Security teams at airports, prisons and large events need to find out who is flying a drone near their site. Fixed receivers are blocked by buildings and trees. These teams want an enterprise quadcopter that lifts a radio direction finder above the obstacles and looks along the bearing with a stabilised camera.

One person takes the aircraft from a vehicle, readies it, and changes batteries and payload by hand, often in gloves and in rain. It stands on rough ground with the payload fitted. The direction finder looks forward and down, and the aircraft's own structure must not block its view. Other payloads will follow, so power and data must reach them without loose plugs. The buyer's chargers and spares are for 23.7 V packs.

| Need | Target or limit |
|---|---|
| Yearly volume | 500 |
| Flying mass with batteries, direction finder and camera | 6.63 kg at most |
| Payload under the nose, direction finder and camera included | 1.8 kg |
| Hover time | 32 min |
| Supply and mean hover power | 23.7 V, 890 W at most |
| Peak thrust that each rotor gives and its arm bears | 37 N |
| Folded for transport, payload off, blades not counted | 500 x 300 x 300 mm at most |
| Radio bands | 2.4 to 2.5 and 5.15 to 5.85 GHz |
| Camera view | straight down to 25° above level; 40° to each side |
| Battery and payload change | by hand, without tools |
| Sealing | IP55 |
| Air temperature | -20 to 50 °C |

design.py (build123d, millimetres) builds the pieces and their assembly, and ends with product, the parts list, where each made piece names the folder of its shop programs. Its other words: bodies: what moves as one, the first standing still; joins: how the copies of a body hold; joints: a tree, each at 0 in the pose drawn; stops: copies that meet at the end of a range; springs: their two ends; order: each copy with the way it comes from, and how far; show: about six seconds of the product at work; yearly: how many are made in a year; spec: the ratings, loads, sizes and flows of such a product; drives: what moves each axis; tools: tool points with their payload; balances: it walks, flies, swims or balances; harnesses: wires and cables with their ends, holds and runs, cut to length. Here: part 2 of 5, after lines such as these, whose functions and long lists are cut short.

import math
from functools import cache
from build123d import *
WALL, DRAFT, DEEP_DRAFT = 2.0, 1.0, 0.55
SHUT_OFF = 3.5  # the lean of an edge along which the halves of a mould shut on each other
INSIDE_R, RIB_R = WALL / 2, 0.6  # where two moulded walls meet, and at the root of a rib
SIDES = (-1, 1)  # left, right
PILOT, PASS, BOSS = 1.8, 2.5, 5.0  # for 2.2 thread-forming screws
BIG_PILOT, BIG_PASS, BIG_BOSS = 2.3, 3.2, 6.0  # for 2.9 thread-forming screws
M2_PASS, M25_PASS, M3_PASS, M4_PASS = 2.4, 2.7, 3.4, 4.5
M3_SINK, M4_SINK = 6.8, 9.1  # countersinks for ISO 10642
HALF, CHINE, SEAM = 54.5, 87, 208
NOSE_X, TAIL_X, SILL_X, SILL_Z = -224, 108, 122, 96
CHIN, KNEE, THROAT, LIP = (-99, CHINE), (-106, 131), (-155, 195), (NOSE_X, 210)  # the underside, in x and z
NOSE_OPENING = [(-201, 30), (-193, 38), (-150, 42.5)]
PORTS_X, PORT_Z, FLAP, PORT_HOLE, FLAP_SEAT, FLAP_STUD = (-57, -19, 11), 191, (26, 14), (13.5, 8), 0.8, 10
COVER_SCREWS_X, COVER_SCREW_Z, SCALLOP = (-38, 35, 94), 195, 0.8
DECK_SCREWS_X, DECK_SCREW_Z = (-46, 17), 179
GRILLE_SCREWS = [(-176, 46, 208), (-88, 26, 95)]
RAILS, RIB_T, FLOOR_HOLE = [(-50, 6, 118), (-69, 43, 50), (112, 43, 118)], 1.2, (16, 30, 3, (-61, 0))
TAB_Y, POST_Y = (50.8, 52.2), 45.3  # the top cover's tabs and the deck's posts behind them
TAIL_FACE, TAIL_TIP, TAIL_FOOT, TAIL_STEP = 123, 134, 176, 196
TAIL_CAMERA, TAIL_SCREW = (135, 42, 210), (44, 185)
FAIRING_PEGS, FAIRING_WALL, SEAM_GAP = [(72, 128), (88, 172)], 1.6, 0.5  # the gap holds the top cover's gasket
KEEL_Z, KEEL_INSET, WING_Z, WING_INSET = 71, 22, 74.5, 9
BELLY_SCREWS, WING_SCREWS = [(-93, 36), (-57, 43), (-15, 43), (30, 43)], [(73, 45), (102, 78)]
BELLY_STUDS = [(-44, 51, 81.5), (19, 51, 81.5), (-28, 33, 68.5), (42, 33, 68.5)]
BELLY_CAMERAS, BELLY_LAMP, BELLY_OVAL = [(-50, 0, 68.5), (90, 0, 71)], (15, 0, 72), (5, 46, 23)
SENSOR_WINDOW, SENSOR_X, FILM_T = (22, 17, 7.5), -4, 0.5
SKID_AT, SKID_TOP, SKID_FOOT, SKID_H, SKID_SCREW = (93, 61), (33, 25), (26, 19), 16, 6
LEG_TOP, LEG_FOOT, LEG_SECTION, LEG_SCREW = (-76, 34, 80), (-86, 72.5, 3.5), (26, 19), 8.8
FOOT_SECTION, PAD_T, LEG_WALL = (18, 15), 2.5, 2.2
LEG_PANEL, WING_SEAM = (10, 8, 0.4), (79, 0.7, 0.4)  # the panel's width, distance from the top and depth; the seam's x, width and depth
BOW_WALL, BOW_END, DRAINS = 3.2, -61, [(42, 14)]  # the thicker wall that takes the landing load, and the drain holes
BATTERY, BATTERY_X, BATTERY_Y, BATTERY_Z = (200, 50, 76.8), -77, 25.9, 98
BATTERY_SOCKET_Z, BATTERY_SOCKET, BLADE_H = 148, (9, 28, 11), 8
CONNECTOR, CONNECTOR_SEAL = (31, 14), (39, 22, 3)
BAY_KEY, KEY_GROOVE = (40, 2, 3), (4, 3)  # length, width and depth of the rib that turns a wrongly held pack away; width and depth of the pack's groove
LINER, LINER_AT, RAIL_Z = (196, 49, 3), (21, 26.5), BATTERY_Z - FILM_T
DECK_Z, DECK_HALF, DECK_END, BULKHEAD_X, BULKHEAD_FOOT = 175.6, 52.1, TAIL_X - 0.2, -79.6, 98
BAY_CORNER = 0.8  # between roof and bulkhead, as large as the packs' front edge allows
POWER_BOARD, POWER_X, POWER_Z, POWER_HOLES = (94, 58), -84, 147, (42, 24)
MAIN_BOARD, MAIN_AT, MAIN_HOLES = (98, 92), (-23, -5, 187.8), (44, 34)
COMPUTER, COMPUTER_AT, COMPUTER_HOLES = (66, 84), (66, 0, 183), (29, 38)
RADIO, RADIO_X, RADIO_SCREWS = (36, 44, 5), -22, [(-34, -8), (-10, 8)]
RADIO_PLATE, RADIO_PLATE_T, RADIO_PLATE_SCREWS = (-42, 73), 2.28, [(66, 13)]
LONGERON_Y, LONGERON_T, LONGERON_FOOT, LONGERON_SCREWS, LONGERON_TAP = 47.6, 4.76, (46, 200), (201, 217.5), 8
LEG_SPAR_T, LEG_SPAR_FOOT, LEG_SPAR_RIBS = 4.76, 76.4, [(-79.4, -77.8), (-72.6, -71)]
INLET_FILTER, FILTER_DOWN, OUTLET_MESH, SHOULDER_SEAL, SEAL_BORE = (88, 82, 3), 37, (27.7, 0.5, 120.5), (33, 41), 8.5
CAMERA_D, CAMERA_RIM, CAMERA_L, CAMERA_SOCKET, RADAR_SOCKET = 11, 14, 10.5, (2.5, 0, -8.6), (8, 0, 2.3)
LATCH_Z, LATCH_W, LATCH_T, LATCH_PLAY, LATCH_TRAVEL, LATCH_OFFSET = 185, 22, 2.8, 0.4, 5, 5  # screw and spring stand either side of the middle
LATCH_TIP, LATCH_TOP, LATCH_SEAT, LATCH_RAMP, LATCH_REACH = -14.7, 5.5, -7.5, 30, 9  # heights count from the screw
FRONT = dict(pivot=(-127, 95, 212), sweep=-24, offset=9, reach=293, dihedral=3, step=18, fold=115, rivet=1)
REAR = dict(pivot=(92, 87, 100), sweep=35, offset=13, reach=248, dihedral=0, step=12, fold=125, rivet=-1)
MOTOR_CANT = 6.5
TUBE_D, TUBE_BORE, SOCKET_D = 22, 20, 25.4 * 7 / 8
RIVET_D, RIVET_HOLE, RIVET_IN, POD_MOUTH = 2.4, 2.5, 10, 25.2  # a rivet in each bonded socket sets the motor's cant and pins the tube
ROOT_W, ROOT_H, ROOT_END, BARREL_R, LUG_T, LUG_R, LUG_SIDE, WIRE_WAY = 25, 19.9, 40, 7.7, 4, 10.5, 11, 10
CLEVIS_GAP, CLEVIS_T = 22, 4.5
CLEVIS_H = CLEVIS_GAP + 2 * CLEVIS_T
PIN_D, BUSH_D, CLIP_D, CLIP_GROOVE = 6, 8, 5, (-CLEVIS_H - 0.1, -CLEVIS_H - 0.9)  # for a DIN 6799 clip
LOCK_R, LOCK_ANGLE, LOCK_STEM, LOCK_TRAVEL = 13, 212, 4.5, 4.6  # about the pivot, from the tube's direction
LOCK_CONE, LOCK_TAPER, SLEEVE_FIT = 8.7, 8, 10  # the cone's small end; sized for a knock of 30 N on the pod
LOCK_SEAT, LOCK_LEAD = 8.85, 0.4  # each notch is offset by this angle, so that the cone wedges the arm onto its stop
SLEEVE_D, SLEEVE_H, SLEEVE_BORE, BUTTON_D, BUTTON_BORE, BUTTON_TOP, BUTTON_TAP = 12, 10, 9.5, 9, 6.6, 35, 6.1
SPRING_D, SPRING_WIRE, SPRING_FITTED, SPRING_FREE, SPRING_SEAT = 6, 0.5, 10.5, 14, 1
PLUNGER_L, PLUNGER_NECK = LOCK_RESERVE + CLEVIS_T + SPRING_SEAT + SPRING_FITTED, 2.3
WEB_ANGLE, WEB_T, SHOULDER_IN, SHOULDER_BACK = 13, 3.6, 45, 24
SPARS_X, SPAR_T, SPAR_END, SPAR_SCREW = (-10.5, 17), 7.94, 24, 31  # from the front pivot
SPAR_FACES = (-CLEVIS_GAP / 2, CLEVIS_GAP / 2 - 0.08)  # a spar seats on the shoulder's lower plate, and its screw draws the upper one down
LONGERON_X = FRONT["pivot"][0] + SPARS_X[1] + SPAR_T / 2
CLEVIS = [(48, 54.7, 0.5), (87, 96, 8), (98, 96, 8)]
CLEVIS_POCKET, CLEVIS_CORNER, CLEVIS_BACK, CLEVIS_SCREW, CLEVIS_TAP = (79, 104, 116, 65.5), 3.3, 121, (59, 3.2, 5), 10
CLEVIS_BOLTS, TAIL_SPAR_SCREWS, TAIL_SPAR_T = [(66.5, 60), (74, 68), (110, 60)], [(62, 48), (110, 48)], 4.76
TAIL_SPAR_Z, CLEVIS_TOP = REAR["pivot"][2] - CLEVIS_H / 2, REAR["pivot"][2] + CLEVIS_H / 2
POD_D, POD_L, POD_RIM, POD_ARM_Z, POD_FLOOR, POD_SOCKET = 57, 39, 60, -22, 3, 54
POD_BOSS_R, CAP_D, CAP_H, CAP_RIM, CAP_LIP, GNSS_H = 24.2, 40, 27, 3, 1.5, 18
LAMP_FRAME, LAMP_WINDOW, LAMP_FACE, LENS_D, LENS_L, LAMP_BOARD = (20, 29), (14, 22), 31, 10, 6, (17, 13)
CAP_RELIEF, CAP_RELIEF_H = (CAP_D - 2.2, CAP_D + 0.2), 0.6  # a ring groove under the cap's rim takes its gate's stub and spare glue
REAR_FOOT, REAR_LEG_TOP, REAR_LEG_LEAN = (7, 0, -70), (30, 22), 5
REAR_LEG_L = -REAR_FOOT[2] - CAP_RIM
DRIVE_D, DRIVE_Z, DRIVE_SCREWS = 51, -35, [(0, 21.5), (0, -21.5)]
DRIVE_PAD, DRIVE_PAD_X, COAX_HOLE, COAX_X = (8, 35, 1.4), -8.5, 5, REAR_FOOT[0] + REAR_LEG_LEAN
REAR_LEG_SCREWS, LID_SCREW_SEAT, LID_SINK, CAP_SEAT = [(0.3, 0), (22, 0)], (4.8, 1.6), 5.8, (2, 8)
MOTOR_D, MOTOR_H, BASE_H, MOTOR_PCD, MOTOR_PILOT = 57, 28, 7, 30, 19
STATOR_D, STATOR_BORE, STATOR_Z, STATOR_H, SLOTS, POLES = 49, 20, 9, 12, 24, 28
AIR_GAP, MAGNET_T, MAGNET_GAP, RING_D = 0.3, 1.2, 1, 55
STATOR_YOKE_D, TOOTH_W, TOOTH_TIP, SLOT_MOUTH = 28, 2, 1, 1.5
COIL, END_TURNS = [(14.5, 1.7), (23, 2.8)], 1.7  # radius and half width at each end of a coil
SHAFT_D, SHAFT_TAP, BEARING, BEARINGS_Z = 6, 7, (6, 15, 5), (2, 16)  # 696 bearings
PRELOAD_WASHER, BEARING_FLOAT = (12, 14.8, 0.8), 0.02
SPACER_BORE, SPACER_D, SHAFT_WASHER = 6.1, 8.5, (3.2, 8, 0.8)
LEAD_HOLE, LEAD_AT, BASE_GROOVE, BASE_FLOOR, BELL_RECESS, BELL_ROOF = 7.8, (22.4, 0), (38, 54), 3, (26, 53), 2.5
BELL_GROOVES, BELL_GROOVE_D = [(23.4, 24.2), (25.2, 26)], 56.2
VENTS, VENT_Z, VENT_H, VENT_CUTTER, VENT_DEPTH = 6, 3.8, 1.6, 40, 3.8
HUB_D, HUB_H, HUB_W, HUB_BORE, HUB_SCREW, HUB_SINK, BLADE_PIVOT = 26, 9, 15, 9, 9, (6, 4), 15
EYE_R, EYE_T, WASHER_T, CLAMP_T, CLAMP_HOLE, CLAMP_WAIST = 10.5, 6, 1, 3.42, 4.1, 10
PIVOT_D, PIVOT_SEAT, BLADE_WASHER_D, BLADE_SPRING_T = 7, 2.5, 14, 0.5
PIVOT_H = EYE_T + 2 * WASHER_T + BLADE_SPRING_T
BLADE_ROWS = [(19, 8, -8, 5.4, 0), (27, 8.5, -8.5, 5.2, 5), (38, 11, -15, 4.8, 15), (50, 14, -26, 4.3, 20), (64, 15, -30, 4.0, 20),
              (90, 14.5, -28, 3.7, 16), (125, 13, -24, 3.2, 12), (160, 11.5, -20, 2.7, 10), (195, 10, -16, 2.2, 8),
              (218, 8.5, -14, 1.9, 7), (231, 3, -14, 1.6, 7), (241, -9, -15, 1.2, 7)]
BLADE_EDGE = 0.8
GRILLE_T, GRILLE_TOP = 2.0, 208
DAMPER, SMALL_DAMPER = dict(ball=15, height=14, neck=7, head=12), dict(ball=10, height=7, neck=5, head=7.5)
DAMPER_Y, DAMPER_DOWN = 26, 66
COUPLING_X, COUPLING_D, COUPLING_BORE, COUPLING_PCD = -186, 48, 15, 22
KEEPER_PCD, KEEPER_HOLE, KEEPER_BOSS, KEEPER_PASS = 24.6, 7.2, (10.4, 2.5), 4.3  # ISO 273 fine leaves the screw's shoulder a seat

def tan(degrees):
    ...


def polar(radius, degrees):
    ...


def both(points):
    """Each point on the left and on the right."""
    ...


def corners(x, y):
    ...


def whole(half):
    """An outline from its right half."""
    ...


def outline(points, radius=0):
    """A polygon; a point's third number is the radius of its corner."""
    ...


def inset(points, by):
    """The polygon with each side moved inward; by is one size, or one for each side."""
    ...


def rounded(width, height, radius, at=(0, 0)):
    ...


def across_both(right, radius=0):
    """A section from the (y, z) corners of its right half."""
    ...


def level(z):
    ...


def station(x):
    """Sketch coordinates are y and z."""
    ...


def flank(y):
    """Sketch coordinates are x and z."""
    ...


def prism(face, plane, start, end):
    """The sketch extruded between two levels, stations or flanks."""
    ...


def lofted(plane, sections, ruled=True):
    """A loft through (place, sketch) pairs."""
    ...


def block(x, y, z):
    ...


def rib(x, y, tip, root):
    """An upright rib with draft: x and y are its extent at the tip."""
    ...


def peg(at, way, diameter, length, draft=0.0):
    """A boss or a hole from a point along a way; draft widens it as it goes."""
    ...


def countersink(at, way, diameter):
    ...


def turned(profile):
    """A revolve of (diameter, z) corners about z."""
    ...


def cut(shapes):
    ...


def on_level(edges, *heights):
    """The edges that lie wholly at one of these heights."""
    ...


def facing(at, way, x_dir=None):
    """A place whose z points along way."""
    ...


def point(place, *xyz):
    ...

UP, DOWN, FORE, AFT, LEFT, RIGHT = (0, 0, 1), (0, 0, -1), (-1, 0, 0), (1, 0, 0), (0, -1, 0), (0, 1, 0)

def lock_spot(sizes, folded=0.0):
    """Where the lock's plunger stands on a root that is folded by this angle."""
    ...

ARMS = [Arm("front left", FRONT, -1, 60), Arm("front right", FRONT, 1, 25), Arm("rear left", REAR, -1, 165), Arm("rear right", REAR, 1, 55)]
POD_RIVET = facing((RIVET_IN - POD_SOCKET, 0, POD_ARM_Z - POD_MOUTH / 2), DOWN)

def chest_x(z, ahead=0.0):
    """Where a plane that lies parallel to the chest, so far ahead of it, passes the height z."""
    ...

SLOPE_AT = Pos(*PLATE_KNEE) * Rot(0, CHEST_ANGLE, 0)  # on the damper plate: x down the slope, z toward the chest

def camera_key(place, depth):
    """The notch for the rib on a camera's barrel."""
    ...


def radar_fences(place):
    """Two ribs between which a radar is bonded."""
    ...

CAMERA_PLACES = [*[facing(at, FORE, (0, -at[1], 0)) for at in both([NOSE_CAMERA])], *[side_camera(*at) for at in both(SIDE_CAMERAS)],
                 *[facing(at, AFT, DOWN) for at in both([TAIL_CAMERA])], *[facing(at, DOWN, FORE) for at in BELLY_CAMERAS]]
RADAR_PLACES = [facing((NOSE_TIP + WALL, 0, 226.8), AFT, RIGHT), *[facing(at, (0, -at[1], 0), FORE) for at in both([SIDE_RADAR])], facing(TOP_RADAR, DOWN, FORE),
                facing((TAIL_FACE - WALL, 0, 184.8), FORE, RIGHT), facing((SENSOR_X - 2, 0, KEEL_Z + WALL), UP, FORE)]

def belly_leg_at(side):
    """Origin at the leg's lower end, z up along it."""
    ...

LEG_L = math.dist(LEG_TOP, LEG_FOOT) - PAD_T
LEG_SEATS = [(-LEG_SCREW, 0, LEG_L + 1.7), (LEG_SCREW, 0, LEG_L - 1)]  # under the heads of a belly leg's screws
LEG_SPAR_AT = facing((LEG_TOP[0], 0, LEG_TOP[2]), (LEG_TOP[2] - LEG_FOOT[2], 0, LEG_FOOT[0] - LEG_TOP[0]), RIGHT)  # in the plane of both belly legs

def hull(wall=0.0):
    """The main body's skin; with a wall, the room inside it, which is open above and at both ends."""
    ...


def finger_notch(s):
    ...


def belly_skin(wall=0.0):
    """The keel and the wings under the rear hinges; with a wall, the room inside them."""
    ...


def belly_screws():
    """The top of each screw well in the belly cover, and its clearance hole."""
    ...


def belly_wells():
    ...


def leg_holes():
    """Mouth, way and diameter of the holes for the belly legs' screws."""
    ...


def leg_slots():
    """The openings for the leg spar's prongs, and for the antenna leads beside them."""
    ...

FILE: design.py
def make_belly_cover(drilled=True):
    """It carries the belly legs, the skids, two cameras, a radar and the landing lamp."""
    with BuildPart() as cover:
        add([belly_skin(), *[peg(at, UP, CAMERA_RIM + 3, 4, 45) for at in BELLY_CAMERAS], *[peg(at, UP, 3.6, 5, 5) for at in both(BELLY_STUDS)]])
        cut([belly_skin(WALL) - block((-120, BOW_END), (-60, 60), (60, 100)), belly_skin(BOW_WALL)])
        pads = [peg(Vector(point(leg, *seat)) + (0, 0, 3), DOWN, 7, 12, 3) & (leg * peg(seat, DOWN, 30, 15)) for leg in map(belly_leg_at, SIDES) for seat in LEG_SEATS]
        add(Compound([*pads, *[peg(at, DOWN, 7.8, 16, DRAFT) for at, _ in belly_screws()]]) & belly_skin(WALL / 2))
        cut([*belly_wells(), *[peg(at, DOWN, d, WALL) for at, d in belly_screws()], peg(BELLY_LAMP, UP, LENS_D + 0.1, 3),
             *[peg(at, UP, CAMERA_D + 0.1, 8, DEEP_DRAFT) for at in BELLY_CAMERAS], *[peg((x, y, KEEL_Z), UP, 2, WALL) for x, y in both(DRAINS)],
             *[peg((x + dx, y, WING_Z), UP, PASS, WALL) for x, y in both([SKID_AT]) for dx in (-SKID_SCREW, SKID_SCREW)]])
        cut([*leg_slots(), *[camera_key(at, 8) for at in CAMERA_PLACES[8:]]])
        cut([rib((WING_SEAM[0], WING_SEAM[0] + WING_SEAM[1]), (-46, 46), WING_Z + WING_SEAM[2], WING_Z) - peg(BELLY_CAMERAS[1], UP, CAMERA_RIM + 11, 9)])
        add(radar_fences(RADAR_PLACES[5] * Pos(0, 0, 0.5)))
        if drilled:
            cut([peg(at, along, d, 9) for at, along, d in leg_holes()])
    return cover.part


def fairing_skin(side, wall=0.0):
    foot = CLEVIS_TOP + 0.2
    base = [(CLEVIS[0][0], foot), (49, 134), (75, 184), (TAIL_X - 3, 187), (TAIL_X - 3, foot)]
    with BuildPart() as skin:
        add(lofted(flank, [(side * y, outline(inset(base, by))) for y, by in ((HALF, [1.4 * wall] * 2 + [wall] * 3),
                                                                             (HALF + 11, [10.4 + 1.4 * wall] * 2 + [3 + wall, 1 + wall, 0.4 + wall]))]))
        split(bisect_by=Plane((0, side * (HALF + 9.7 - wall), foot), z_dir=(0, side, 0.1)), keep=Keep.BOTTOM)
    return skin.part


def make_left_fairing():
    with BuildPart() as fairing:
        add(fairing_skin(-1))
        cut(fairing_skin(-1, FAIRING_WALL))
        fillet([edge for edge in fairing.edges(Select.LAST) if edge.center().Y < -HALF - 0.1], FAIRING_WALL / 2)
        cut(finger_notch(-1))
        add([peg((x, WALL - HALF, z), LEFT, 2.9, 14, DEEP_DRAFT) & (fairing_skin(-1, FAIRING_WALL / 2) + block((0, TAIL_X), (-HALF, 0), (CHINE, SEAM))) for x, z in FAIRING_PEGS])
    return fairing.part


def make_right_fairing():
    with BuildPart() as fairing:
        mirror(make_left_fairing(), Plane.XZ)
    return fairing.part


def make_port_flap():
    """A rubber bung for a side port; a barbed stud tethers it to the wall"""
    with BuildPart() as flap:
        add(prism(rounded(*FLAP, 3), level, 0, FLAP_SEAT + 0.3))
        add(prism(rounded(PORT_HOLE[0] + 0.6, PORT_HOLE[1] + 0.6, 3.3), level, 0, -1.8))
        cut(prism(rounded(PORT_HOLE[0] - 2.4, PORT_HOLE[1] - 2.4, 2), level, 0, -2))
        add(prism(rounded(1.4, 6, 0.6, (4 - FLAP[0] / 2, 0)), level, 1, FLAP_SEAT + 1.1))  # finger ridge
        add(Pos(FLAP_STUD, 0) * turned([(0, 0), (2.1, 0), (2.1, -1.4), (3, -1.5), (1.4, -2.7), (0, -2.7)]))
    return flap.part


def make_skid():
    with BuildPart() as skid:
        add(lofted(level, [(0, rounded(*SKID_TOP, 3)), (-SKID_H, rounded(*SKID_FOOT, 2.5))]))
        cut(lofted(level, [(0, rounded(*[v - 2 * WALL for v in SKID_TOP], 1)), (WALL - SKID_H, rounded(*[v - 1.6 * WALL for v in SKID_FOOT], 1))]))
        for x in (-SKID_SCREW, SKID_SCREW):
            add(peg((x, 0, 0), DOWN, 4.4, SKID_H - 1, DEEP_DRAFT))
            cut(peg((x, 0, 0), DOWN, PILOT, 12, -DEEP_DRAFT))
    return skid.part


def leg_body(top, shift, length, wall=0.0):
    """A tapered leg from its lower end at z = 0 upward; with a wall, its hollow."""
    return lofted(level, [(wall, rounded(*[v - 2 * wall for v in FOOT_SECTION], 3.5 - wall)), (length, rounded(*[v - 2 * wall for v in top], 4 - wall, (shift, 0)))])


def make_left_belly_leg():
    with BuildPart() as leg:
        add(leg_body(LEG_SECTION, 0, LEG_L + 4))
        cut(leg_body(LEG_SECTION, 0, LEG_L + 4, LEG_WALL))
        for x, _, _ in LEG_SEATS:
            add(peg((x, 0, LEG_L + 4), DOWN, BIG_BOSS, LEG_L + 3, DEEP_DRAFT) & leg_body(LEG_SECTION, 0, LEG_L + 4, 1))
            cut(peg((x, 0, LEG_L + 4), DOWN, BIG_PILOT + 0.2, 40, -DEEP_DRAFT))
        cut([belly_leg_at(-1).inverse() * above for above in (belly_skin(), hull())])
        cut(peg((0, 0, 0), UP, 5, WALL + 1))
        wide, margin, deep = LEG_PANEL  # it runs out at the foot
        flanks = [(z, (FOOT_SECTION[1] + (LEG_SECTION[1] - FOOT_SECTION[1]) * z / (LEG_L + 4)) / 2) for z in (0, LEG_L - margin)]
        cut(lofted(level, [(z, rounded(wide - 2 * z * tan(DEEP_DRAFT), 2, 0, (0, deep - 1 - y))) for z, y in flanks]))
    return leg.part


def make_right_belly_leg():
    with BuildPart() as leg:
        mirror(make_left_belly_leg(), Plane.XZ)
    return leg.part


def make_leg_spar():
    """It takes the splay of both belly legs, and leads their lift into the floor; a prong bears in each leg's hollow"""
    def wall(side, along):
        half = (FOOT_SECTION[1] + (LEG_SECTION[1] - FOOT_SECTION[1]) * (along - LEG_WALL) / (LEG_L + 4 - LEG_WALL)) / 2 - LEG_WALL - 0.05
        return point(LEG_SPAR_AT.inverse() * belly_leg_at(1), 0, side * half, along)[:2]
    lean = math.degrees(math.atan2(LEG_TOP[0] - LEG_FOOT[0], LEG_TOP[2] - LEG_FOOT[2]))
    top, foot = (CHINE - LEG_TOP[2]) / math.cos(math.radians(lean)) - LEG_SPAR_T / 2 * tan(lean), LEG_SPAR_FOOT - LEG_TOP[2]
    heel, crook, tip = wall(1, LEG_L - 3.8), wall(-1, LEG_L - 6), wall(-1, LEG_L - 26)
    right = [(crook[0], foot, 2), (*crook, 1), (*tip, 0.5), (heel[0], tip[1], 0.5), (heel[0], top, 1)]
    with BuildPart() as spar:
        add(prism(across_both(right), level, 0, LEG_SPAR_T))
    return spar.part


def make_foot_pad():
    """Its barb snaps through the end of a leg"""
    with BuildPart() as pad:
        add(lofted(level, [(0, rounded(*FOOT_SECTION, 3.5)), (-1, rounded(*[v - 0.2 for v in FOOT_SECTION], 3.4)), (-PAD_T, rounded(*[v - 3 for v in FOOT_SECTION], 2.5))]))
        add(turned([(0, 0), (5.1, 0), (5.1, LEG_WALL), (6, LEG_WALL + 0.1), (4, LEG_WALL + 2.3), (0, LEG_WALL + 2.3)]))
    return pad.part


def bulkhead_holes():
    """The windows for the battery connectors, and the pilots of the power board's screws."""
    windows = [rounded(*CONNECTOR_SEAL[:2], 3, (s * BATTERY_Y, BATTERY_SOCKET_Z)) for s in SIDES]
    return [prism(window, station, BULKHEAD_X, BATTERY_X) for window in windows] + [
        peg((POWER_X, y, POWER_Z + dz), AFT, PILOT, BATTERY_X - POWER_X, -DEEP_DRAFT) for y, dz in corners(*POWER_HOLES)]


def make_deck(drilled=True):
    """The inner frame: roof and front wall of the battery bay, and carrier of the boards"""
    top, front = DECK_Z + WALL, BULKHEAD_X
    with BuildPart() as deck:
        add(block((front, TAIL_X + WALL), (-DECK_HALF, DECK_HALF), (DECK_Z, top)))
        add(lofted(level, [(z, outline([(front, -half), (x, -half), (x, half), (front, half)]))
                           for z, x, half in ((BULKHEAD_FOOT, BATTERY_X - 0.8, 50.8), (DECK_Z, BATTERY_X, DECK_HALF - 0.1))]))
        fillet(on_level(deck.edges(Select.LAST).filter_by_position(Axis.X, BATTERY_X - 0.1, BATTERY_X + 0.1), DECK_Z), BAY_CORNER)
        for s in SIDES:
            add([rib((front + 3, TAIL_X - 4), (s * 20 - RIB_T / 2, s * 20 + RIB_T / 2), top + 3, top),
                 rib((TAIL_X - BAY_KEY[0], TAIL_X), (s * BATTERY_Y - BAY_KEY[1] / 2, s * BATTERY_Y + BAY_KEY[1] / 2), DECK_Z - BAY_KEY[2], DECK_Z)])
            fillet(on_level(deck.edges(Select.LAST), DECK_Z, top), RIB_R)
            add([rib((x - 4, x + 4), sorted((s * (DECK_HALF - 4.3), s * (DECK_HALF - 0.05))), DECK_SCREW_Z + 3.5, top) for x in DECK_SCREWS_X])
            add([rib((x - 4, x + 4), sorted((s * POST_Y, s * (TAB_Y[0] - 0.1))), COVER_SCREW_Z + 4, top) for x in COVER_SCREWS_X])
            add(rib((TAIL_X - 7.6, TAIL_X - 0.3), (s * TAIL_SCREW[0] - BOSS / 2, s * TAIL_SCREW[0] + BOSS / 2), TAIL_SCREW[1] + 4, top))
            post = (LONGERON_FOOT[0], s * LONGERON_Y, LONGERON_FOOT[1])
            add(peg(post, DOWN, BOSS, post[2] - top, DRAFT))
            cut(peg(post, DOWN, PILOT, 10, -DEEP_DRAFT))
        for (x, y, z), holes in ((MAIN_AT, MAIN_HOLES), (COMPUTER_AT, COMPUTER_HOLES)):
            for dx, dy in corners(*holes):
                add(peg((x + dx, y + dy, z), DOWN, BOSS, z - top, DRAFT))
                cut(peg((x + dx, y + dy, z), DOWN, PILOT, z - top + 0.5, -DEEP_DRAFT))
        for y, dz in corners(*POWER_HOLES):
            add(peg((POWER_X, y, POWER_Z + dz), AFT, BOSS, front - POWER_X, DRAFT))
        split(bisect_by=station(DECK_END), keep=Keep.BOTTOM)
        cut(bulkhead_holes())
        if drilled:
            cut([peg(at, along, PILOT, depth) for at, along, depth in deck_pilots()])
    return deck.part


def deck_pilots():
    holes = [((x, s * DECK_HALF, DECK_SCREW_Z), (0, -s, 0), 6) for x in DECK_SCREWS_X for s in SIDES]
    holes += [((x, s * TAB_Y[0], COVER_SCREW_Z), (0, -s, 0), 6) for x in COVER_SCREWS_X for s in SIDES]
    return holes + [((DECK_END, s * TAIL_SCREW[0], TAIL_SCREW[1]), FORE, 8) for s in SIDES]


def make_bay_liner():
    """The pack slides on it, and the rear arm's slack lies under it"""
    with BuildPart() as liner:
        with BuildSketch():
            RectangleRounded(*LINER)
        extrude(amount=FILM_T)
    return liner.part


def make_sensor_window():
    with BuildPart() as window:
        with BuildSketch():
            RectangleRounded(*SENSOR_WINDOW)
        extrude(amount=FILM_T)
    return window.part


def latch_ramp(lift=0.0):
    """The tip and the outer end of the latch's ramp, as height and distance from the tail cover."""
    return [(LATCH_TIP + lift + (out - LATCH_PLAY - 1) * tan(LATCH_RAMP), out) for out in (LATCH_PLAY + 1, LATCH_REACH)]


def latch_end():
    """The latch's upper end, where the spring's well opens."""
    return Plane((0, LATCH_TOP, 0), z_dir=(0, *polar(1, SHUT_OFF)))


def latch_well(wall=0.0):
    """The room for the latch's spring; with a wall, the hood over it."""
    half = SPRING_D / 2 + 0.2 + wall
    return rib((-LATCH_OFFSET - half, half - LATCH_OFFSET), (LATCH_SEAT - wall, LATCH_TOP + 1), 2 * half - wall, wall).split(latch_end(), Keep.BOTTOM)


def make_battery_latch():
    """A sprung bolt: the entering pack lifts it by its ramp, and it drops 4.5 behind the pack's top edge; a finger lifts it by the same ramp"""
    half, sill = LATCH_W / 2, TAIL_FOOT + 0.5 - LATCH_Z
    side = [(LATCH_TIP, LATCH_PLAY), *latch_ramp(), (LATCH_SEAT - 1.5, LATCH_REACH), (LATCH_SEAT - 1.4, LATCH_T),
            (LATCH_TOP - LATCH_T * tan(SHUT_OFF), LATCH_T), (LATCH_TOP, 0), (sill, 0), (sill - 1, LATCH_PLAY)]
    with BuildPart() as latch:
        add(prism(outline(side), station, -half, half) & rib((0.1 - half, half - 0.1), (-20, 20), LATCH_REACH, 0))
        add(latch_well(1.6))
        cut(latch_well())
        cut(prism(Pos(LATCH_OFFSET, -LATCH_TRAVEL / 2) * rounded(4.3, 4 + LATCH_TRAVEL, 2), level, 0, LATCH_T))
    return latch.part


def grille_profile(back):
    """The side view of a face of the grille, so far behind the body's skin."""
    line = inset([(0, CHINE), CHIN, KNEE, (chest_x(230), 230), (0, 230)], back)
    top, foot = GRILLE_TOP + back - WALL, GRILLE_SCREWS[1][2] + back - WALL
    (x0, z0), (x1, z1) = line[1:3]
    return [(NOSE_OPENING[0][0] - 1.6, top), (chest_x(top, -back), top, INSIDE_R + back - WALL), (x1, z1),
            (x0 + (x1 - x0) * (foot - z0) / (z1 - z0), foot, INSIDE_R + GRILLE_T + WALL - back), (GRILLE_SCREWS[1][0] + 3.5, foot)]


def grille_skirt():
    """It shuts the gap between the grille's level part and the rim of the nose's opening"""
    low, top = THROAT[1] - 5, GRILLE_TOP + 1
    outer, inner = (lofted(level, [(z, outline(inset(whole(NOSE_OPENING), -out))) for z, out in zip((low, top), outs)]) for outs in ((1.3, 1.5), (0.3, 0.1)))
    ahead = outline([(NOSE_X, low), *[(chest_x(z, -WALL - 1), z) for z in (low, top)], (NOSE_X, top)])
    return (outer - inner) & hull(WALL) & prism(ahead, flank, -60, 60)

def make_chest_grille(drilled=True):
    """The air inlet; the four payload dampers hang from it."""
    with BuildPart() as grille:
        add(prism(outline(grille_profile(WALL) + grille_profile(WALL + GRILLE_T)[::-1]), flank, -50, 50))
        edge = [(32.5, 90), (32.7, 99), (43, 131), (43.6, 196), (43.7, GRILLE_TOP), (49, GRILLE_TOP), (49, 215)]
        add(grille_skirt())
        add(prism(across_both(edge), station, -220, -60), mode=Mode.INTERSECT)
        cut([block(x, (s * y, s * 55), (GRILLE_TOP - 12, 215)) for x, y in (((-163, -150), 43), ((-210, -183), 42)) for s in SIDES])
        cut(block((CHIN[0] + 3.5, -60), (-21, 21), (90, 99)))
        for down in range(4, 84, 8):  # air slots
            for y in (-29, -10, 10, 29):
                if abs(y) < 20 or abs(down - DAMPER_DOWN) > 11:
                    x, _, z = point(SLOPE_AT, down - 4, 0, DAMPER["height"] + GRILLE_T / 2)
                    cut(block((x - 1.1, x + 1.1), (y - 8, y + 8), (z - 5, z + 5)))
        add([peg((COUPLING_X + x, y, GRILLE_TOP + GRILLE_T + KEEPER_BOSS[1]), DOWN, d, KEEPER_BOSS[1], DRAFT)
             for (x, y), d in (((0, 0), COUPLING_BORE + 3), *[(spot, KEEPER_BOSS[0]) for spot in keepers()])])
        cut([peg((x, y, z), UP, PASS, GRILLE_T) for x, y, z in both(GRILLE_SCREWS)])
        cut([peg((COUPLING_X, y, GRILLE_TOP), UP, d, 5) for y, d in ((-DAMPER_Y, DAMPER["neck"]), (0, COUPLING_BORE), (DAMPER_Y, DAMPER["neck"]))])
        cut([peg((COUPLING_X + x, y, GRILLE_TOP), UP, KEEPER_HOLE, 5) for x, y in keepers()])
        if drilled:
            cut([SLOPE_AT * peg((DAMPER_DOWN, s * DAMPER_Y, DAMPER["height"] - 1), UP, DAMPER["neck"], 4) for s in SIDES])
    return grille.part


def make_inlet_filter():
    """Water-repellent open-cell foam behind the grille's slots"""
    with BuildPart() as mat:
        add(make_pad(*INLET_FILTER, 3))
        cut([peg((DAMPER_DOWN - FILTER_DOWN, s * DAMPER_Y, 0), UP, DAMPER["head"], INLET_FILTER[2]) for s in SIDES])
    return mat.part


# ================================================================ hinges
def hinge_holes(arm):
    """The pivot's bore through both plates, and the seat of the lock's sleeve in the upper one."""
    return [peg((0, 0, -CLEVIS_H / 2), UP, PIN_D, CLEVIS_H), peg((*arm.plan(*lock_spot(arm.sizes)), 0), UP, SLEEVE_FIT, CLEVIS_H / 2)]


def make_left_shoulder():
    """A channel that is open to the rear. Its web stops the open arm, and its plates stop the folded one."""
    arm, end = ARMS[0], FRONT["step"] - 0.5
    stop = arm.plan(end, -ROOT_W / 2)
    nose = arm.plan(end, -ROOT_W / 2 - WEB_T)
    rest = arm.plan(FRONT["step"], ROOT_W / 2, FRONT["fold"])

    def along_web(start, y):
        return start[0] + (y - start[1]) * tan(WEB_ANGLE), y
    plan = [along_web(nose, SHOULDER_IN), (*nose, 1.5), (*arm.plan(end, 10), 20), (6, -17.3, 5), rest, (SHOULDER_BACK, 26, 20), (SHOULDER_BACK, SHOULDER_IN)]
    with BuildPart() as shoulder:
        add(prism(outline(plan), level, -CLEVIS_H / 2, CLEVIS_H / 2))
        cut(prism(outline([along_web(stop, -30), (40, -30), (40, 60), along_web(stop, 60)]), level, -CLEVIS_GAP / 2, CLEVIS_GAP / 2))
        cut(hinge_holes(arm))
        for x in SPARS_X:
            cut([peg((x, SPAR_SCREW, CLEVIS_H / 2), DOWN, M3_PASS, CLEVIS_H), countersink((x, SPAR_SCREW, CLEVIS_H / 2), DOWN, M3_SINK)])
    return shoulder.part


def make_right_shoulder():
    with BuildPart() as shoulder:
        mirror(make_left_shoulder(), Plane.XZ)
    return shoulder.part


def spar_point(inward, up):
    """A point of the right shoulder's section, in the front spar's coordinates."""
    _, y, z = point(ARMS[1].hinge, 0, -inward, up)
    return y, z - FRONT["pivot"][2]


def spar_taps():
    """Mouth and direction of the front spar's four tapped holes."""
    tilt = polar(1, 90 + FRONT["dihedral"])
    spots = [(spar_point(SPAR_SCREW, up), face) for up, face in zip(SPAR_FACES, SIDES)]
    return [((s * y, z, SPAR_T / 2), (-face * s * tilt[0], -face * tilt[1], 0)) for (y, z), face in spots for s in SIDES]


def longeron_holes():
    return [(s * LONGERON_Y, z - FRONT["pivot"][2], 0) for z in LONGERON_SCREWS for s in SIDES]


def make_front_spar():
    """Two of these join the shoulders across the fuselage"""
    low, high = SPAR_FACES
    right = [(*spar_point(50, low), 0), (*spar_point(SPAR_END, low), 1), (*spar_point(SPAR_END, high), 1), (*spar_point(50, high), 30)]
    with BuildPart() as spar:
        add(prism(across_both(right), level, 0, SPAR_T))
        cut([prism(rounded(26, 12, 5, (y, spar_point(50, 0)[1])), level, 0, SPAR_T) for y in (-31, 0, 31)])
        cut([peg(at, UP, M25_PASS, SPAR_T) for at in longeron_holes()])
        cut([peg(Vector(at) - along, along, 3, CLEVIS_GAP + 2) for at, along in spar_taps()[:2]])
    return spar.part


def clevis_stop(arm):
    """The cut that leaves a flat face for the open arm to bear on."""
    return arm.on_hinge * prism(rounded(ROOT_W / 2, CLEVIS_GAP, CLEVIS_CORNER, (-arm.hand * ROOT_W / 4, 0)), station, 2, REAR["step"])


def make_left_clevis():
    """The rear sponson. A face at the back of its pocket stops the open arm, and the front stops the folded one."""
    arm, (px, py, _) = ARMS[2], REAR["pivot"]
    front, split_x, back, floor = CLEVIS_POCKET[0] - px, CLEVIS_POCKET[1] - px, CLEVIS_POCKET[2] - px, py - CLEVIS_POCKET[3]
    plan = [(x - px, py - y, r) for x, y, r in CLEVIS]
    stop_x, stop_y = arm.plan(REAR["step"] - 0.5, -ROOT_W / 2)
    end_y = stop_y + (CLEVIS_BACK - px - stop_x) * (stop_y - plan[-1][1]) / (stop_x - plan[-1][0])
    with BuildPart() as clevis:
        add(prism(outline([*plan, (CLEVIS_BACK - px, end_y, 3), (CLEVIS_BACK - px, plan[0][1], 1)]), level, -CLEVIS_H / 2, CLEVIS_H / 2))
        cut(prism(rounded(back - front, CLEVIS_GAP, CLEVIS_CORNER, ((front + back) / 2, 0)), flank, -20, floor))
        cut(prism(rounded(split_x - front, CLEVIS_GAP, CLEVIS_CORNER, ((front + split_x) / 2, 0)), flank, floor, 40))
        cut([clevis_stop(arm), *hinge_holes(arm)])
        cut([peg((x - px, py - y, -CLEVIS_H / 2), UP, 4, CLEVIS_TAP) for x, y in CLEVIS_BOLTS])
        cut([peg((CLEVIS_SCREW[0] - px, plan[0][1] - start, 0), LEFT, d, 20) for d, start in ((PASS, 0), (CLEVIS_SCREW[2], CLEVIS_SCREW[1]))])
    return clevis.part


def make_right_clevis():
    with BuildPart() as clevis:
        mirror(make_left_clevis(), Plane.XZ)
    return clevis.part


def make_tail_spar():
    """It joins the rear clevises under the battery bay"""
    with BuildPart() as spar:
        add(prism(outline(whole([(57, 57.5), (78, 80.5), (104, 83), (116, 70)]), 3), level, 0, TAIL_SPAR_T))
        cut([prism(rounded(28, wide, 6, (91, y)), level, 0, TAIL_SPAR_T) for y, wide in ((-45, 38), (0, 38), (45, 38))])
        cut([peg((x, y, 0), UP, 13, TAIL_SPAR_T) for x, y, _ in both([REAR["pivot"]])])
        for x, y in both(CLEVIS_BOLTS):
            cut([peg((x, y, 0), UP, M4_PASS, TAIL_SPAR_T), countersink((x, y, 0), UP, M4_SINK)])
        cut([peg((x, y, 0), UP, d, TAIL_SPAR_T) for holes, d in ((TAIL_SPAR_SCREWS + RADIO_PLATE_SCREWS, 3), (WING_SCREWS, 2.5)) for x, y in both(holes)])
    return spar.part


def make_longeron():
    """It leads the front rotors' pitch moment from the spars far back into the deck; its x and y are the aircraft's x and z"""
    (foot, seat), (low, high) = LONGERON_FOOT, LONGERON_SCREWS
    edge = [(LONGERON_X, low - 3, 0.5), (LONGERON_X + 40, seat, 0), (foot + 4, seat, 1), (foot + 4, seat + 5, 1), (foot - 12, seat + 5, 20),
            (LONGERON_X + 35, seat + 13, 30), (LONGERON_X + 10, high + 3, 3), (LONGERON_X, high + 3, 0.5)]
    with BuildPart() as longeron:
        add(prism(outline(edge), level, 0, LONGERON_T))
        cut([peg((foot, seat, LONGERON_T / 2), RIGHT, PASS, 6), *[peg((LONGERON_X, z, LONGERON_T / 2), AFT, 2.5, LONGERON_TAP) for z in LONGERON_SCREWS]])
    return longeron.part


def make_radio_plate():
    start, end = RADIO_PLATE
    with BuildPart() as plate:
        add(prism(rounded(end - start, RADIO[1], 3, ((start + end) / 2, 0)), level, 0, RADIO_PLATE_T))
        cut([peg((x, y, 0), UP, PASS, RADIO_PLATE_T) for x, y in RADIO_SCREWS])
        for x, y in both(RADIO_PLATE_SCREWS):
            cut([peg((x, y, 0), UP, M3_PASS, RADIO_PLATE_T), countersink((x, y, RADIO_PLATE_T), DOWN, M3_SINK)])
    return plate.part


def make_shoulder_seal():
    """Foam between the spars, round the arm's bundle"""
    with BuildPart() as seal:
        add(make_pad(SPARS_X[1] - SPARS_X[0] - SPAR_T + 3, CLEVIS_GAP + 3, SHOULDER_SEAL[1] - SHOULDER_SEAL[0]))
        cut(peg((0, 0, 0), UP, SEAL_BORE, 20))
    return seal.part


def belt(wheels):
    """The outline of a taut belt that runs anticlockwise round (centre, radius) wheels; radius 0 is a corner."""
    spans = []
    for (a, ra), (b, rb) in zip(wheels, wheels[1:] + wheels[:1]):
        out = math.degrees(math.atan2(b[1] - a[1], b[0] - a[0]) - math.acos((ra - rb) / math.dist(a, b)))
        spans.append((Vector(a) + polar(ra, out), Vector(b) + polar(rb, out)))
    with BuildSketch() as sketch:
        with BuildLine():
            for (start, end), (onward, _) in zip(spans, spans[1:] + spans[:1]):
                Line(start, end)
                if (onward - end).length > 0.001:
                    TangentArc(end, onward, tangent=end - start)
        make_face()
    return sketch.face()


def root_collar(sizes):
    """The turned end of a root, as (diameter, place along the arm)."""
    flare = [(34, sizes["step"]), (34, sizes["step"] + 3), (ROOT_W, ROOT_END - 5)] if sizes is FRONT else [(ROOT_W, sizes["step"])]
    socket = [(SOCKET_D + 0.6, ROOT_END), (SOCKET_D, ROOT_END - 0.3), (SOCKET_D, sizes["step"] + 1), (0, sizes["step"] + 1)]
    return [(0, sizes["step"]), *flare, (ROOT_W, ROOT_END - 0.5), (ROOT_W - 1, ROOT_END), *socket]


def root_plans(sizes):
    """The outlines of a root's lugs and of the barrel between them."""
    step, half, pivot = sizes["step"], ROOT_W / 2, (0, sizes["offset"])
    return [belt([((heel, -half), 0), ((step, -half), 0), ((step, half), 0), (pivot, r)]) for heel, r in ((2, LUG_R), (3, BARREL_R))]


def lock_seats(sizes):
    """The centres of the notches for the open and the folded arm."""
    return [lock_spot(sizes, folded) for folded in (-LOCK_LEAD, sizes["fold"] + LOCK_LEAD)]


def root_rivet(sizes):
    return facing((ROOT_END - RIVET_IN, sizes["rivet"] * (ROOT_W / 2 + 0.01), 0), (0, sizes["rivet"], 0))


def rivet_hole(place):
    return place * peg((0, 0, 1), DOWN, RIVET_HOLE, 5)


def wire_way(sizes):
    """Where the wires leave the floor of the tube's socket."""
    return sizes["step"] + 1, sizes["offset"] - BARREL_R - 0.8 - WIRE_WAY / 2, 0


def make_root(sizes):
    """x runs along the tube. Both lugs have the lock's notches, so one piece serves left and right.

    Between the notches the lock's cone rides under the lug's rim, and at either end of the fold it springs up by itself.
    """
    step, flat, gap, (lug, barrel) = sizes["step"], ROOT_W / 2 + 0.01, ROOT_H / 2 - LUG_T, root_plans(sizes)
    with BuildPart() as root:
        add([prism(lug, level, s * ROOT_H / 2, s * (ROOT_H / 2 - LUG_T)) for s in SIDES])
        cut(prism(rounded(2 * ROOT_W, 10, 1.25, (step - ROOT_W, -LUG_SIDE - 5)), level, -ROOT_H, ROOT_H))
        add([prism(barrel, level, -gap, gap), prism(lug, level, -gap, gap) & block((0, step), (sizes["offset"] - 1, sizes["offset"] + BARREL_R), (-gap, gap))])
        add((Rot(0, 90, 0) * turned(root_collar(sizes))) & block((step, ROOT_END), (-flat, flat), (-flat, flat)))
        cut(peg(wire_way(sizes), FORE, WIRE_WAY, step + 13))
        cut([peg((0, sizes["offset"], -ROOT_H / 2), UP, BUSH_D, ROOT_H), rivet_hole(root_rivet(sizes))])
        cut([peg((x, y, s * ROOT_H / 2), (0, 0, -s), LOCK_SEAT, LUG_T + 0.5, LOCK_TAPER) for x, y in lock_seats(sizes) for s in SIDES])
    return root.part


def make_front_root():
    return make_root(FRONT)


def make_rear_root():
    return make_root(REAR)


def make_tube(sizes):
    """In its root's coordinates. At the pod's end it has a rivet hole for either hand of arm"""
    flip = 180 * (sizes is FRONT)
    with BuildPart() as tube:
        add(facing((sizes["step"] + 1, 0, 0), AFT) * ring(TUBE_BORE, TUBE_D, sizes["reach"] - POD_D / 2 - sizes["step"] - 1))
        cut(rivet_hole(root_rivet(sizes)))
        cut([rivet_hole(Pos(sizes["reach"], 0, 0) * Rot(flip + cant, 0, 0) * Pos(0, 0, -POD_ARM_Z) * POD_RIVET) for cant in (MOTOR_CANT, 180 - MOTOR_CANT)])
    return tube.part


def revolved(profile):
    """A piece that is one revolve of (diameter, z) corners."""
    with BuildPart() as piece:
        with BuildSketch(Plane.XZ):
            add(outline([(p[0] / 2, *p[1:]) for p in profile]))
        revolve(axis=Axis.Z)
    return piece.part


def make_hinge_pin():
    d, (upper, lower) = PIN_D - 0.03, CLIP_GROOVE
    return revolved([(0, 1.2), (8.2, 1.2), (9, 0.8), (9, 0), (d, 0), (d, upper), (CLIP_D, upper), (CLIP_D, lower), (d, lower), (d, lower - 1.1), (d - 1, lower - 1.6), (0, lower - 1.6)])


def make_lock_sleeve():
    """Pressed into the hinge block; it guides plunger and button, and seats the spring."""
    fit, bore = SLEEVE_FIT + 0.03, SLEEVE_BORE
    return revolved([(LOCK_STEM, -CLEVIS_T), (fit - 0.6, -CLEVIS_T), (fit, 0.5 - CLEVIS_T), (fit, 0), (SLEEVE_D, 0), (SLEEVE_D, SLEEVE_H - 0.5),
                     (SLEEVE_D - 1, SLEEVE_H), (bore, SLEEVE_H), (bore, SPRING_SEAT), (LOCK_STEM, SPRING_SEAT)])


def make_lock_plunger():
    """Its cone wedges in a notch of the root, and is too steep to be cammed out; pressed down, it lies under the lug"""
    stem, base, seat = LOCK_STEM - 0.05, LOCK_CONE + 2 * (LUG_T - 0.3) * tan(LOCK_TAPER), PLUNGER_L
    return revolved([(0, -LUG_T), (base - 0.6, -LUG_T), (base, 0.3 - LUG_T), (LOCK_CONE + 0.4 * tan(LOCK_TAPER), -0.2), (LOCK_CONE - 0.4, 0), (stem, 0), (stem, seat),
                     (PLUNGER_NECK, seat), (PLUNGER_NECK, seat + 1), (3, seat + 1), (3, seat + 4.1), (2.2, seat + 4.5), (0, seat + 4.5)])


def make_lock_button():
    top, skirt = BUTTON_TOP - CLEVIS_H / 2 - SPRING_SEAT - SPRING_FITTED, LOCK_TRAVEL - SPRING_FITTED
    return revolved([(0, top), (BUTTON_D - 1.6, top), (BUTTON_D, top - 0.8), (BUTTON_D, skirt), (BUTTON_BORE, skirt), (BUTTON_BORE, 0), (3, 0), (3, BUTTON_TAP), (0, BUTTON_TAP)])


def make_lock_spring():
    return ring(SPRING_D - 2 * SPRING_WIRE, SPRING_D, SPRING_FITTED)


# ================================================================ pods
def pod_bosses():
    return [polar(POD_BOSS_R, 45 + 90 * i) for i in range(4)]


def motor_screws():
    return [polar(MOTOR_PCD / 2, 45 + 90 * i) for i in range(4)]


def pod_room():
    return peg((0, 0, -POD_L), UP, POD_D - 2 * WALL + 0.4, POD_L - POD_FLOOR, -DEEP_DRAFT)


def make_pod(drilled=True):
    """z = 0 is the motor's seat, and the tube comes in from -x."""
    mouth = (-POD_SOCKET, 0, POD_ARM_Z)
    with BuildPart() as pod:
        add(peg((0, 0, 0), DOWN, POD_D, POD_L))
        add(facing(mouth, AFT) * turned([(0, 0), (POD_MOUTH - 0.3, 0), (POD_MOUTH + 0.1, 18, 28), (32.6, 27.5), (33.4, 33), (0, 33)]))
        add(lofted(station, [(x, rounded(LAMP_FRAME[0] + grow, LAMP_FRAME[1] + grow, 3, (0, POD_ARM_Z))) for x, grow in ((LAMP_FACE, 0), (POD_D / 2 - 3, 1.5))]))
        cut(prism(rounded(*LAMP_WINDOW, 2, (0, POD_ARM_Z)), station, LAMP_FACE - 1, LAMP_FACE))
        cut([pod_room(), peg((LAMP_FACE, 0, POD_ARM_Z), FORE, LENS_D + 0.2, 7, -DEEP_DRAFT)])
        depth = POD_SOCKET - POD_D / 2
        cut([peg(mouth, AFT, SOCKET_D - 0.2, depth, -DEEP_DRAFT), peg(mouth, AFT, TUBE_BORE + 0.7, depth + 6, -DEEP_DRAFT)])
        if drilled:
            cut(facing(mouth, AFT) * turned([(0, 0), (SOCKET_D, 0), (SOCKET_D, depth), (0, depth + 0.3 * SOCKET_D)]))
            cut(rivet_hole(POD_RIVET))
        for x, y in pod_bosses():
            add(peg((x, y, -POD_L), UP, BOSS, POD_L - 1, DEEP_DRAFT))
            cut(peg((x, y, -POD_L), UP, PILOT, 12, -DEEP_DRAFT))
        for x, y in DRIVE_SCREWS:
            add([peg((x, y, DRIVE_Z), UP, BOSS, -DRIVE_Z - 1, DEEP_DRAFT), rib((x - 0.5, x + 0.5), sorted((y, math.copysign(POD_D / 2 - 1.5, y))), DRIVE_Z + 1, -1)])
            cut(peg((x, y, DRIVE_Z), UP, PILOT, 12, -DEEP_DRAFT))
        with BuildSketch():
            Circle(MOTOR_PILOT / 2 + 0.1)
            with Locations(*motor_screws()):
                Circle(M3_PASS / 2)
            with Locations(LEAD_AT):
                Circle(LEAD_HOLE / 2)
        extrude(amount=-POD_FLOOR, mode=Mode.SUBTRACT)
    return pod.part


def lid_lip():
    """The side of a lid that lies on the pod's mouth, at z = 0, as (diameter, z) corners."""
    return [(POD_RIM, CAP_LIP), (POD_D + 0.8, CAP_LIP), (POD_D + 0.3, CAP_LIP - 0.25), (POD_D + 0.3, 0), (0, 0)]


def make_front_lid(milled=True):
    """The drive's heat sink: its skirt lies in the rotor's inflow."""
    floor, top = CAP_SEAT
    with BuildPart() as lid:
        add(turned([(0, -floor), (CAP_D + 0.2, -floor), (CAP_D + 0.2, -top), (CAP_D + 1.6, -top), (POD_RIM, -CAP_RIM), *lid_lip()]))
        if milled:
            inner, outer = (peg((0, 0, -floor), UP, d, CAP_RELIEF_H) for d in CAP_RELIEF)
            cut([outer - inner, peg((COAX_X, 0, 0), DOWN, LEAD_HOLE, floor)])
    return lid.part


def make_rear_lid(drilled=True):
    """The drive's heat sink, in the rotor's wash; it carries the leg."""
    sink, seat = LID_SCREW_SEAT
    with BuildPart() as lid:
        add(turned([(0, -CAP_RIM), (POD_RIM - 2, -CAP_RIM), (POD_RIM, 1 - CAP_RIM), *lid_lip()]))
        if drilled:
            cut(peg((COAX_X, 0, 0), DOWN, LEAD_HOLE, CAP_RIM))
            for x, y in pod_bosses():
                cut([peg((x, y, 0), DOWN, PASS, CAP_RIM), peg((x, y, -seat), DOWN, sink, CAP_RIM)])
            for x, y in REAR_LEG_SCREWS:
                cut([peg((x, y, 0), DOWN, BIG_PASS, CAP_RIM), countersink((x, y, 0), DOWN, LID_SINK)])
    return lid.part


def make_antenna_cap():
    bore, foot = CAP_D - 2 * WALL, CAP_SEAT[0]
    return revolved([(0, CAP_H), (CAP_D - 0.6, CAP_H, 3), (CAP_D, foot), (bore, foot), (bore - 1, CAP_H - WALL, 1), (0, CAP_H - WALL)])


def make_pad(long, wide, thick, corner=1):
    """A pad cut from soft sheet, drawn as it is squeezed."""
    with BuildPart() as pad:
        with BuildSketch():
            RectangleRounded(long, wide, corner)
        extrude(amount=thick)
    return pad.part


def rear_leg_body(wall=0.0):
    return Pos(*REAR_FOOT) * leg_body(REAR_LEG_TOP, REAR_LEG_LEAN, REAR_LEG_L, wall)


def make_rear_leg():
    """In its lid's coordinates; the leg points down."""
    with BuildPart() as leg:
        add(rear_leg_body())
        cut(rear_leg_body(LEG_WALL))
        for x, y in REAR_LEG_SCREWS:
            add(peg((x, y, -CAP_RIM), DOWN, BIG_BOSS, REAR_LEG_L, DEEP_DRAFT) & rear_leg_body(1))
            cut(peg((x, y, -CAP_RIM), DOWN, BIG_PILOT + 0.1, 16, -DEEP_DRAFT))
        cut(peg(REAR_FOOT, UP, 5, WALL + 1))
    return leg.part


def make_lamp_lens():
    return revolved([(0, 3), (7, 3, 3), (LENS_D + 1, 1), (LENS_D + 2.4, 1), (LENS_D + 2.5, 0), (LENS_D, 0), (LENS_D - 0.15, -LENS_L), (LENS_D - 2.6, -LENS_L), (LENS_D - 3, 0.5, 2), (0, 0.5)])


# ================================================================ motors and propellers
def make_motor_base(milled=True):
    """Its tube carries the stator outside and two bearings inside; four M3 on a 30 circle hold it to the pod."""
    top, seat = STATOR_Z + STATOR_H, BEARING[1] - 0.01
    loose, shoulder = BEARING[1] + BEARING_FLOAT, BEARINGS_Z[0] + BEARING[2] + PRELOAD_WASHER[2]  # the lower bearing floats on a wave washer
    with BuildPart() as base:
        add(turned([(loose, -2), (MOTOR_PILOT - 1, -2), (MOTOR_PILOT, -1.5), (MOTOR_PILOT, 0), (MOTOR_D - 0.8, 0), (MOTOR_D, 0.4), (MOTOR_D, BASE_H), (23, BASE_H),
                    (23, STATOR_Z), (STATOR_BORE - 0.04, STATOR_Z), (STATOR_BORE - 0.04, top - 0.5), (STATOR_BORE - 1, top), (seat, top), (seat, BEARINGS_Z[1]),
                    (13, BEARINGS_Z[1]), (13, shoulder), (loose, shoulder)]))
        if milled:
            cut(Pos(0, 0, BASE_FLOOR) * ring(*BASE_GROOVE, BASE_H))
            with BuildSketch(level(VENT_Z)):
                with PolarLocations(MOTOR_D / 2 + VENT_CUTTER / 2 - VENT_DEPTH, VENTS, 30):
                    Circle(VENT_CUTTER / 2)
            extrude(amount=VENT_H, mode=Mode.SUBTRACT)
            cut([peg((x, y, 0), UP, 3, BASE_H) for x, y in motor_screws()])
            cut(peg((*LEAD_AT, 0), UP, LEAD_HOLE, BASE_H))
    return base.part


def make_motor_bell(milled=True):
    top, seat = STATOR_Z + STATOR_H, RING_D + 0.04
    grooves = [corner for low, high in BELL_GROOVES for corner in ((MOTOR_D, low), (BELL_GROOVE_D, low), (BELL_GROOVE_D, high), (MOTOR_D, high))]
    with BuildPart() as bell:
        add(turned([(SHAFT_D, top + 1), (seat, top + 1), (seat, BASE_H + 0.6), (MOTOR_D, BASE_H + 0.6), *grooves,
                    (MOTOR_D, MOTOR_H - 1), (MOTOR_D - 2, MOTOR_H), (SHAFT_D, MOTOR_H)]))
        if milled:
            cut([ring(*BELL_RECESS, MOTOR_H - BELL_ROOF), *[peg((0, s * HUB_SCREW, top), UP, 3, MOTOR_H - top) for s in SIDES]])
    return bell.part


def make_motor_shaft():
    """Its head centres the hub; a screw in its foot clamps bell, shim, inner rings and spacer against that head"""
    foot, fit, run = BEARINGS_Z[0] + 0.2, SHAFT_D + 0.03, SHAFT_D
    return revolved([(0, MOTOR_H + 2), (HUB_BORE - 1, MOTOR_H + 2), (HUB_BORE - 0.04, MOTOR_H + 1.5), (HUB_BORE - 0.04, MOTOR_H), (fit, MOTOR_H), (fit, STATOR_Z + STATOR_H + 1.5), (run, STATOR_Z + STATOR_H + 1),
                     (run, foot + 0.3), (run - 0.6, foot), (3, foot), (3, foot + SHAFT_TAP), (0, foot + SHAFT_TAP)])


def make_bearing_spacer():
    """It carries the shaft screw's clamp from one inner ring to the other, past the balls"""
    return ring(SPACER_BORE, SPACER_D, BEARINGS_Z[1] - BEARINGS_Z[0] - BEARING[2])


def make_stator():
    coil = outline(whole(COIL))
    with BuildPart() as stator:
        with BuildSketch(level(STATOR_Z)):
            Circle(STATOR_D / 2)
            Circle(STATOR_D / 2 - TOOTH_TIP, mode=Mode.SUBTRACT)
            with PolarLocations(STATOR_D / 2, SLOTS, 180 / SLOTS):
                Rectangle(4 * TOOTH_TIP, SLOT_MOUTH, mode=Mode.SUBTRACT)
            Circle(STATOR_YOKE_D / 2)
            with PolarLocations((STATOR_D + STATOR_YOKE_D) / 4 - TOOTH_TIP / 2, SLOTS):
                Rectangle((STATOR_D - STATOR_YOKE_D) / 2, TOOTH_W)
            Circle(STATOR_BORE / 2, mode=Mode.SUBTRACT)
        extrude(amount=STATOR_H)
        with BuildSketch(level(STATOR_Z - END_TURNS)), PolarLocations(0, SLOTS):
            add(coil)
        extrude(amount=STATOR_H + 2 * END_TURNS)
    return stator.part


def make_magnet_ring():
    with BuildPart() as rotor:
        with BuildSketch(level(STATOR_Z - 0.5)):
            Circle(STATOR_D / 2 + AIR_GAP + MAGNET_T)
            Circle(STATOR_D / 2 + AIR_GAP, mode=Mode.SUBTRACT)
            with PolarLocations(STATOR_D / 2, POLES):
                Rectangle(8, MAGNET_GAP, mode=Mode.SUBTRACT)
        extrude(amount=STATOR_H + 1.5)
        add(Pos(0, 0, STATOR_Z - 0.5) * ring(STATOR_D + 2 * (AIR_GAP + MAGNET_T), RING_D, STATOR_H + 1.5))
    return rotor.part


def make_propeller_hub():
    """Two screws beside the shaft carry the torque, so neither hand of rotation undoes it."""
    with BuildPart() as hub:
        with BuildSketch() as plan:
            Circle(HUB_D / 2)
            SlotCenterToCenter(2 * BLADE_PIVOT, HUB_W)
            fillet([v for v in plan.vertices() if abs(v.X) < HUB_D / 2], 5)
        extrude(amount=HUB_H)
        cut(peg((0, 0, 0), UP, HUB_BORE, HUB_H))
        with Locations(*[(0, s * HUB_SCREW, HUB_H) for s in SIDES]):
            CounterBoreHole(M3_PASS / 2, HUB_SINK[0] / 2, HUB_SINK[1])
        cut([peg((s * BLADE_PIVOT, 0, HUB_H), DOWN, *hole) for s in SIDES for hole in ((4, HUB_H), (PIVOT_D, PIVOT_SEAT))])
    return hub.part


def make_blade_pivot():
    """Seated in the hub and clamped under the plate, it takes the blade's 860 N in double shear"""
    d, foot = PIVOT_D - 0.03, -PIVOT_SEAT
    return revolved([(CLAMP_HOLE, foot), (d - 0.4, foot), (d, foot + 0.2), (d, PIVOT_H - 0.2), (d - 0.4, PIVOT_H), (CLAMP_HOLE, PIVOT_H)])


def make_blade_clamp():
    with BuildPart() as clamp:
        with BuildSketch() as plan:
            Rectangle(2 * BLADE_PIVOT, CLAMP_WAIST)
            with GridLocations(2 * BLADE_PIVOT, 0, 2, 1):
                Circle(HUB_W / 2)
            fillet([v for v in plan.vertices() if abs(v.X) < BLADE_PIVOT], 8)
            with GridLocations(2 * BLADE_PIVOT, 0, 2, 1):
                Circle(CLAMP_HOLE / 2, mode=Mode.SUBTRACT)
        extrude(amount=CLAMP_T)
    return clamp.part


def blade_line(row, share):
    """y and z of the camber line, from the leading edge (0) to the trailing edge (1)."""
    radius, lead, trail, _, pitch = row
    y = lead + (trail - lead) * share
    return y, y * tan(pitch) + (lead - trail) * 0.12 * share * (1 - share) * (radius > 30)


def blade_section(row):
    shares = (0, 0.04, 0.14, 0.32, 0.55, 0.8, 1)
    fullness = (0, 0.45, 0.82, 1, 0.82, 0.4, 0) if row[0] > 30 else (0, 0.45, 0.85, 1, 1, 0.85, 0)
    faces = [[(y, z + s * (BLADE_EDGE + (row[3] - BLADE_EDGE) * full) / 2) for (y, z), full in zip((blade_line(row, k) for k in shares), fullness)] for s in SIDES]
    with BuildSketch() as section:
        with BuildLine():
            for face in faces:
                add(Edge.make_spline([Vector(*p) for p in face], parameters=[k ** 0.8 for k in shares]))
            for end in (0, -1):
                Line(faces[0][end], faces[1][end])
        make_face()
    return section.face()


def make_ccw_blade():
    """The origin is the pivot; it lifts toward +z when it turns anticlockwise."""
    with BuildPart() as blade:
        add(lofted(station, [(row[0] - BLADE_PIVOT, blade_section(row)) for row in BLADE_ROWS], ruled=False))
        Cylinder(EYE_R, EYE_T)
        Hole(PIVOT_D / 2 + 0.1)
        cut(peg((0, 0, -EYE_T / 2), DOWN, BLADE_WASHER_D + 1, WASHER_T, -45))
    return blade.part


def make_cw_blade():
    with BuildPart() as blade:
        mirror(make_ccw_blade(), Plane.XZ)
    return blade.part


# ================================================================ payload mount and panel
def make_payload_damper():
    """A silicone ball with a bore; its necks are pulled through two plates 2 thick."""
    ball, height, neck, head = DAMPER.values()
    end = [(neck - 3.5, -5.2), (neck, -5.2), (head, -3.6), (head, -2), (neck, -2), (neck, 0), (head - 1, 0), (head - 1, 1)]
    return revolved([*end, (ball + 1, height / 2, height / 3), *[(d, height - z) for d, z in end[::-1]]])


def make_gimbal_damper():
    """A hollow ball with a wall of 0.7: on four of them the gimbal bounces at 26 Hz, under half the rotors' speed."""
    ball, height, neck, head = SMALL_DAMPER.values()
    end = [(head - 2, 1), (neck - 2.5, 0.6), (neck - 2.5, -4), (neck, -4), (head, -2.8), (head, -2), (neck, -2), (neck, 0), (head, 0), (head, 1)]
    return revolved([*end, (ball + 1, height / 2, height / 3), *[(d, height - z) for d, z in end[::-1]], (ball - 0.5, height / 2, height / 4)])


def coupling_screws(start):
    return [polar(COUPLING_PCD / 2, start + 120 * i) for i in range(3)]


def keepers():
    """Two shoulder screws stand free in holes of the grille, and take the payload over after 1.5 of travel, long before a damper pulls out"""
    return [polar(KEEPER_PCD / 2, angle) for angle in (120, 240)]
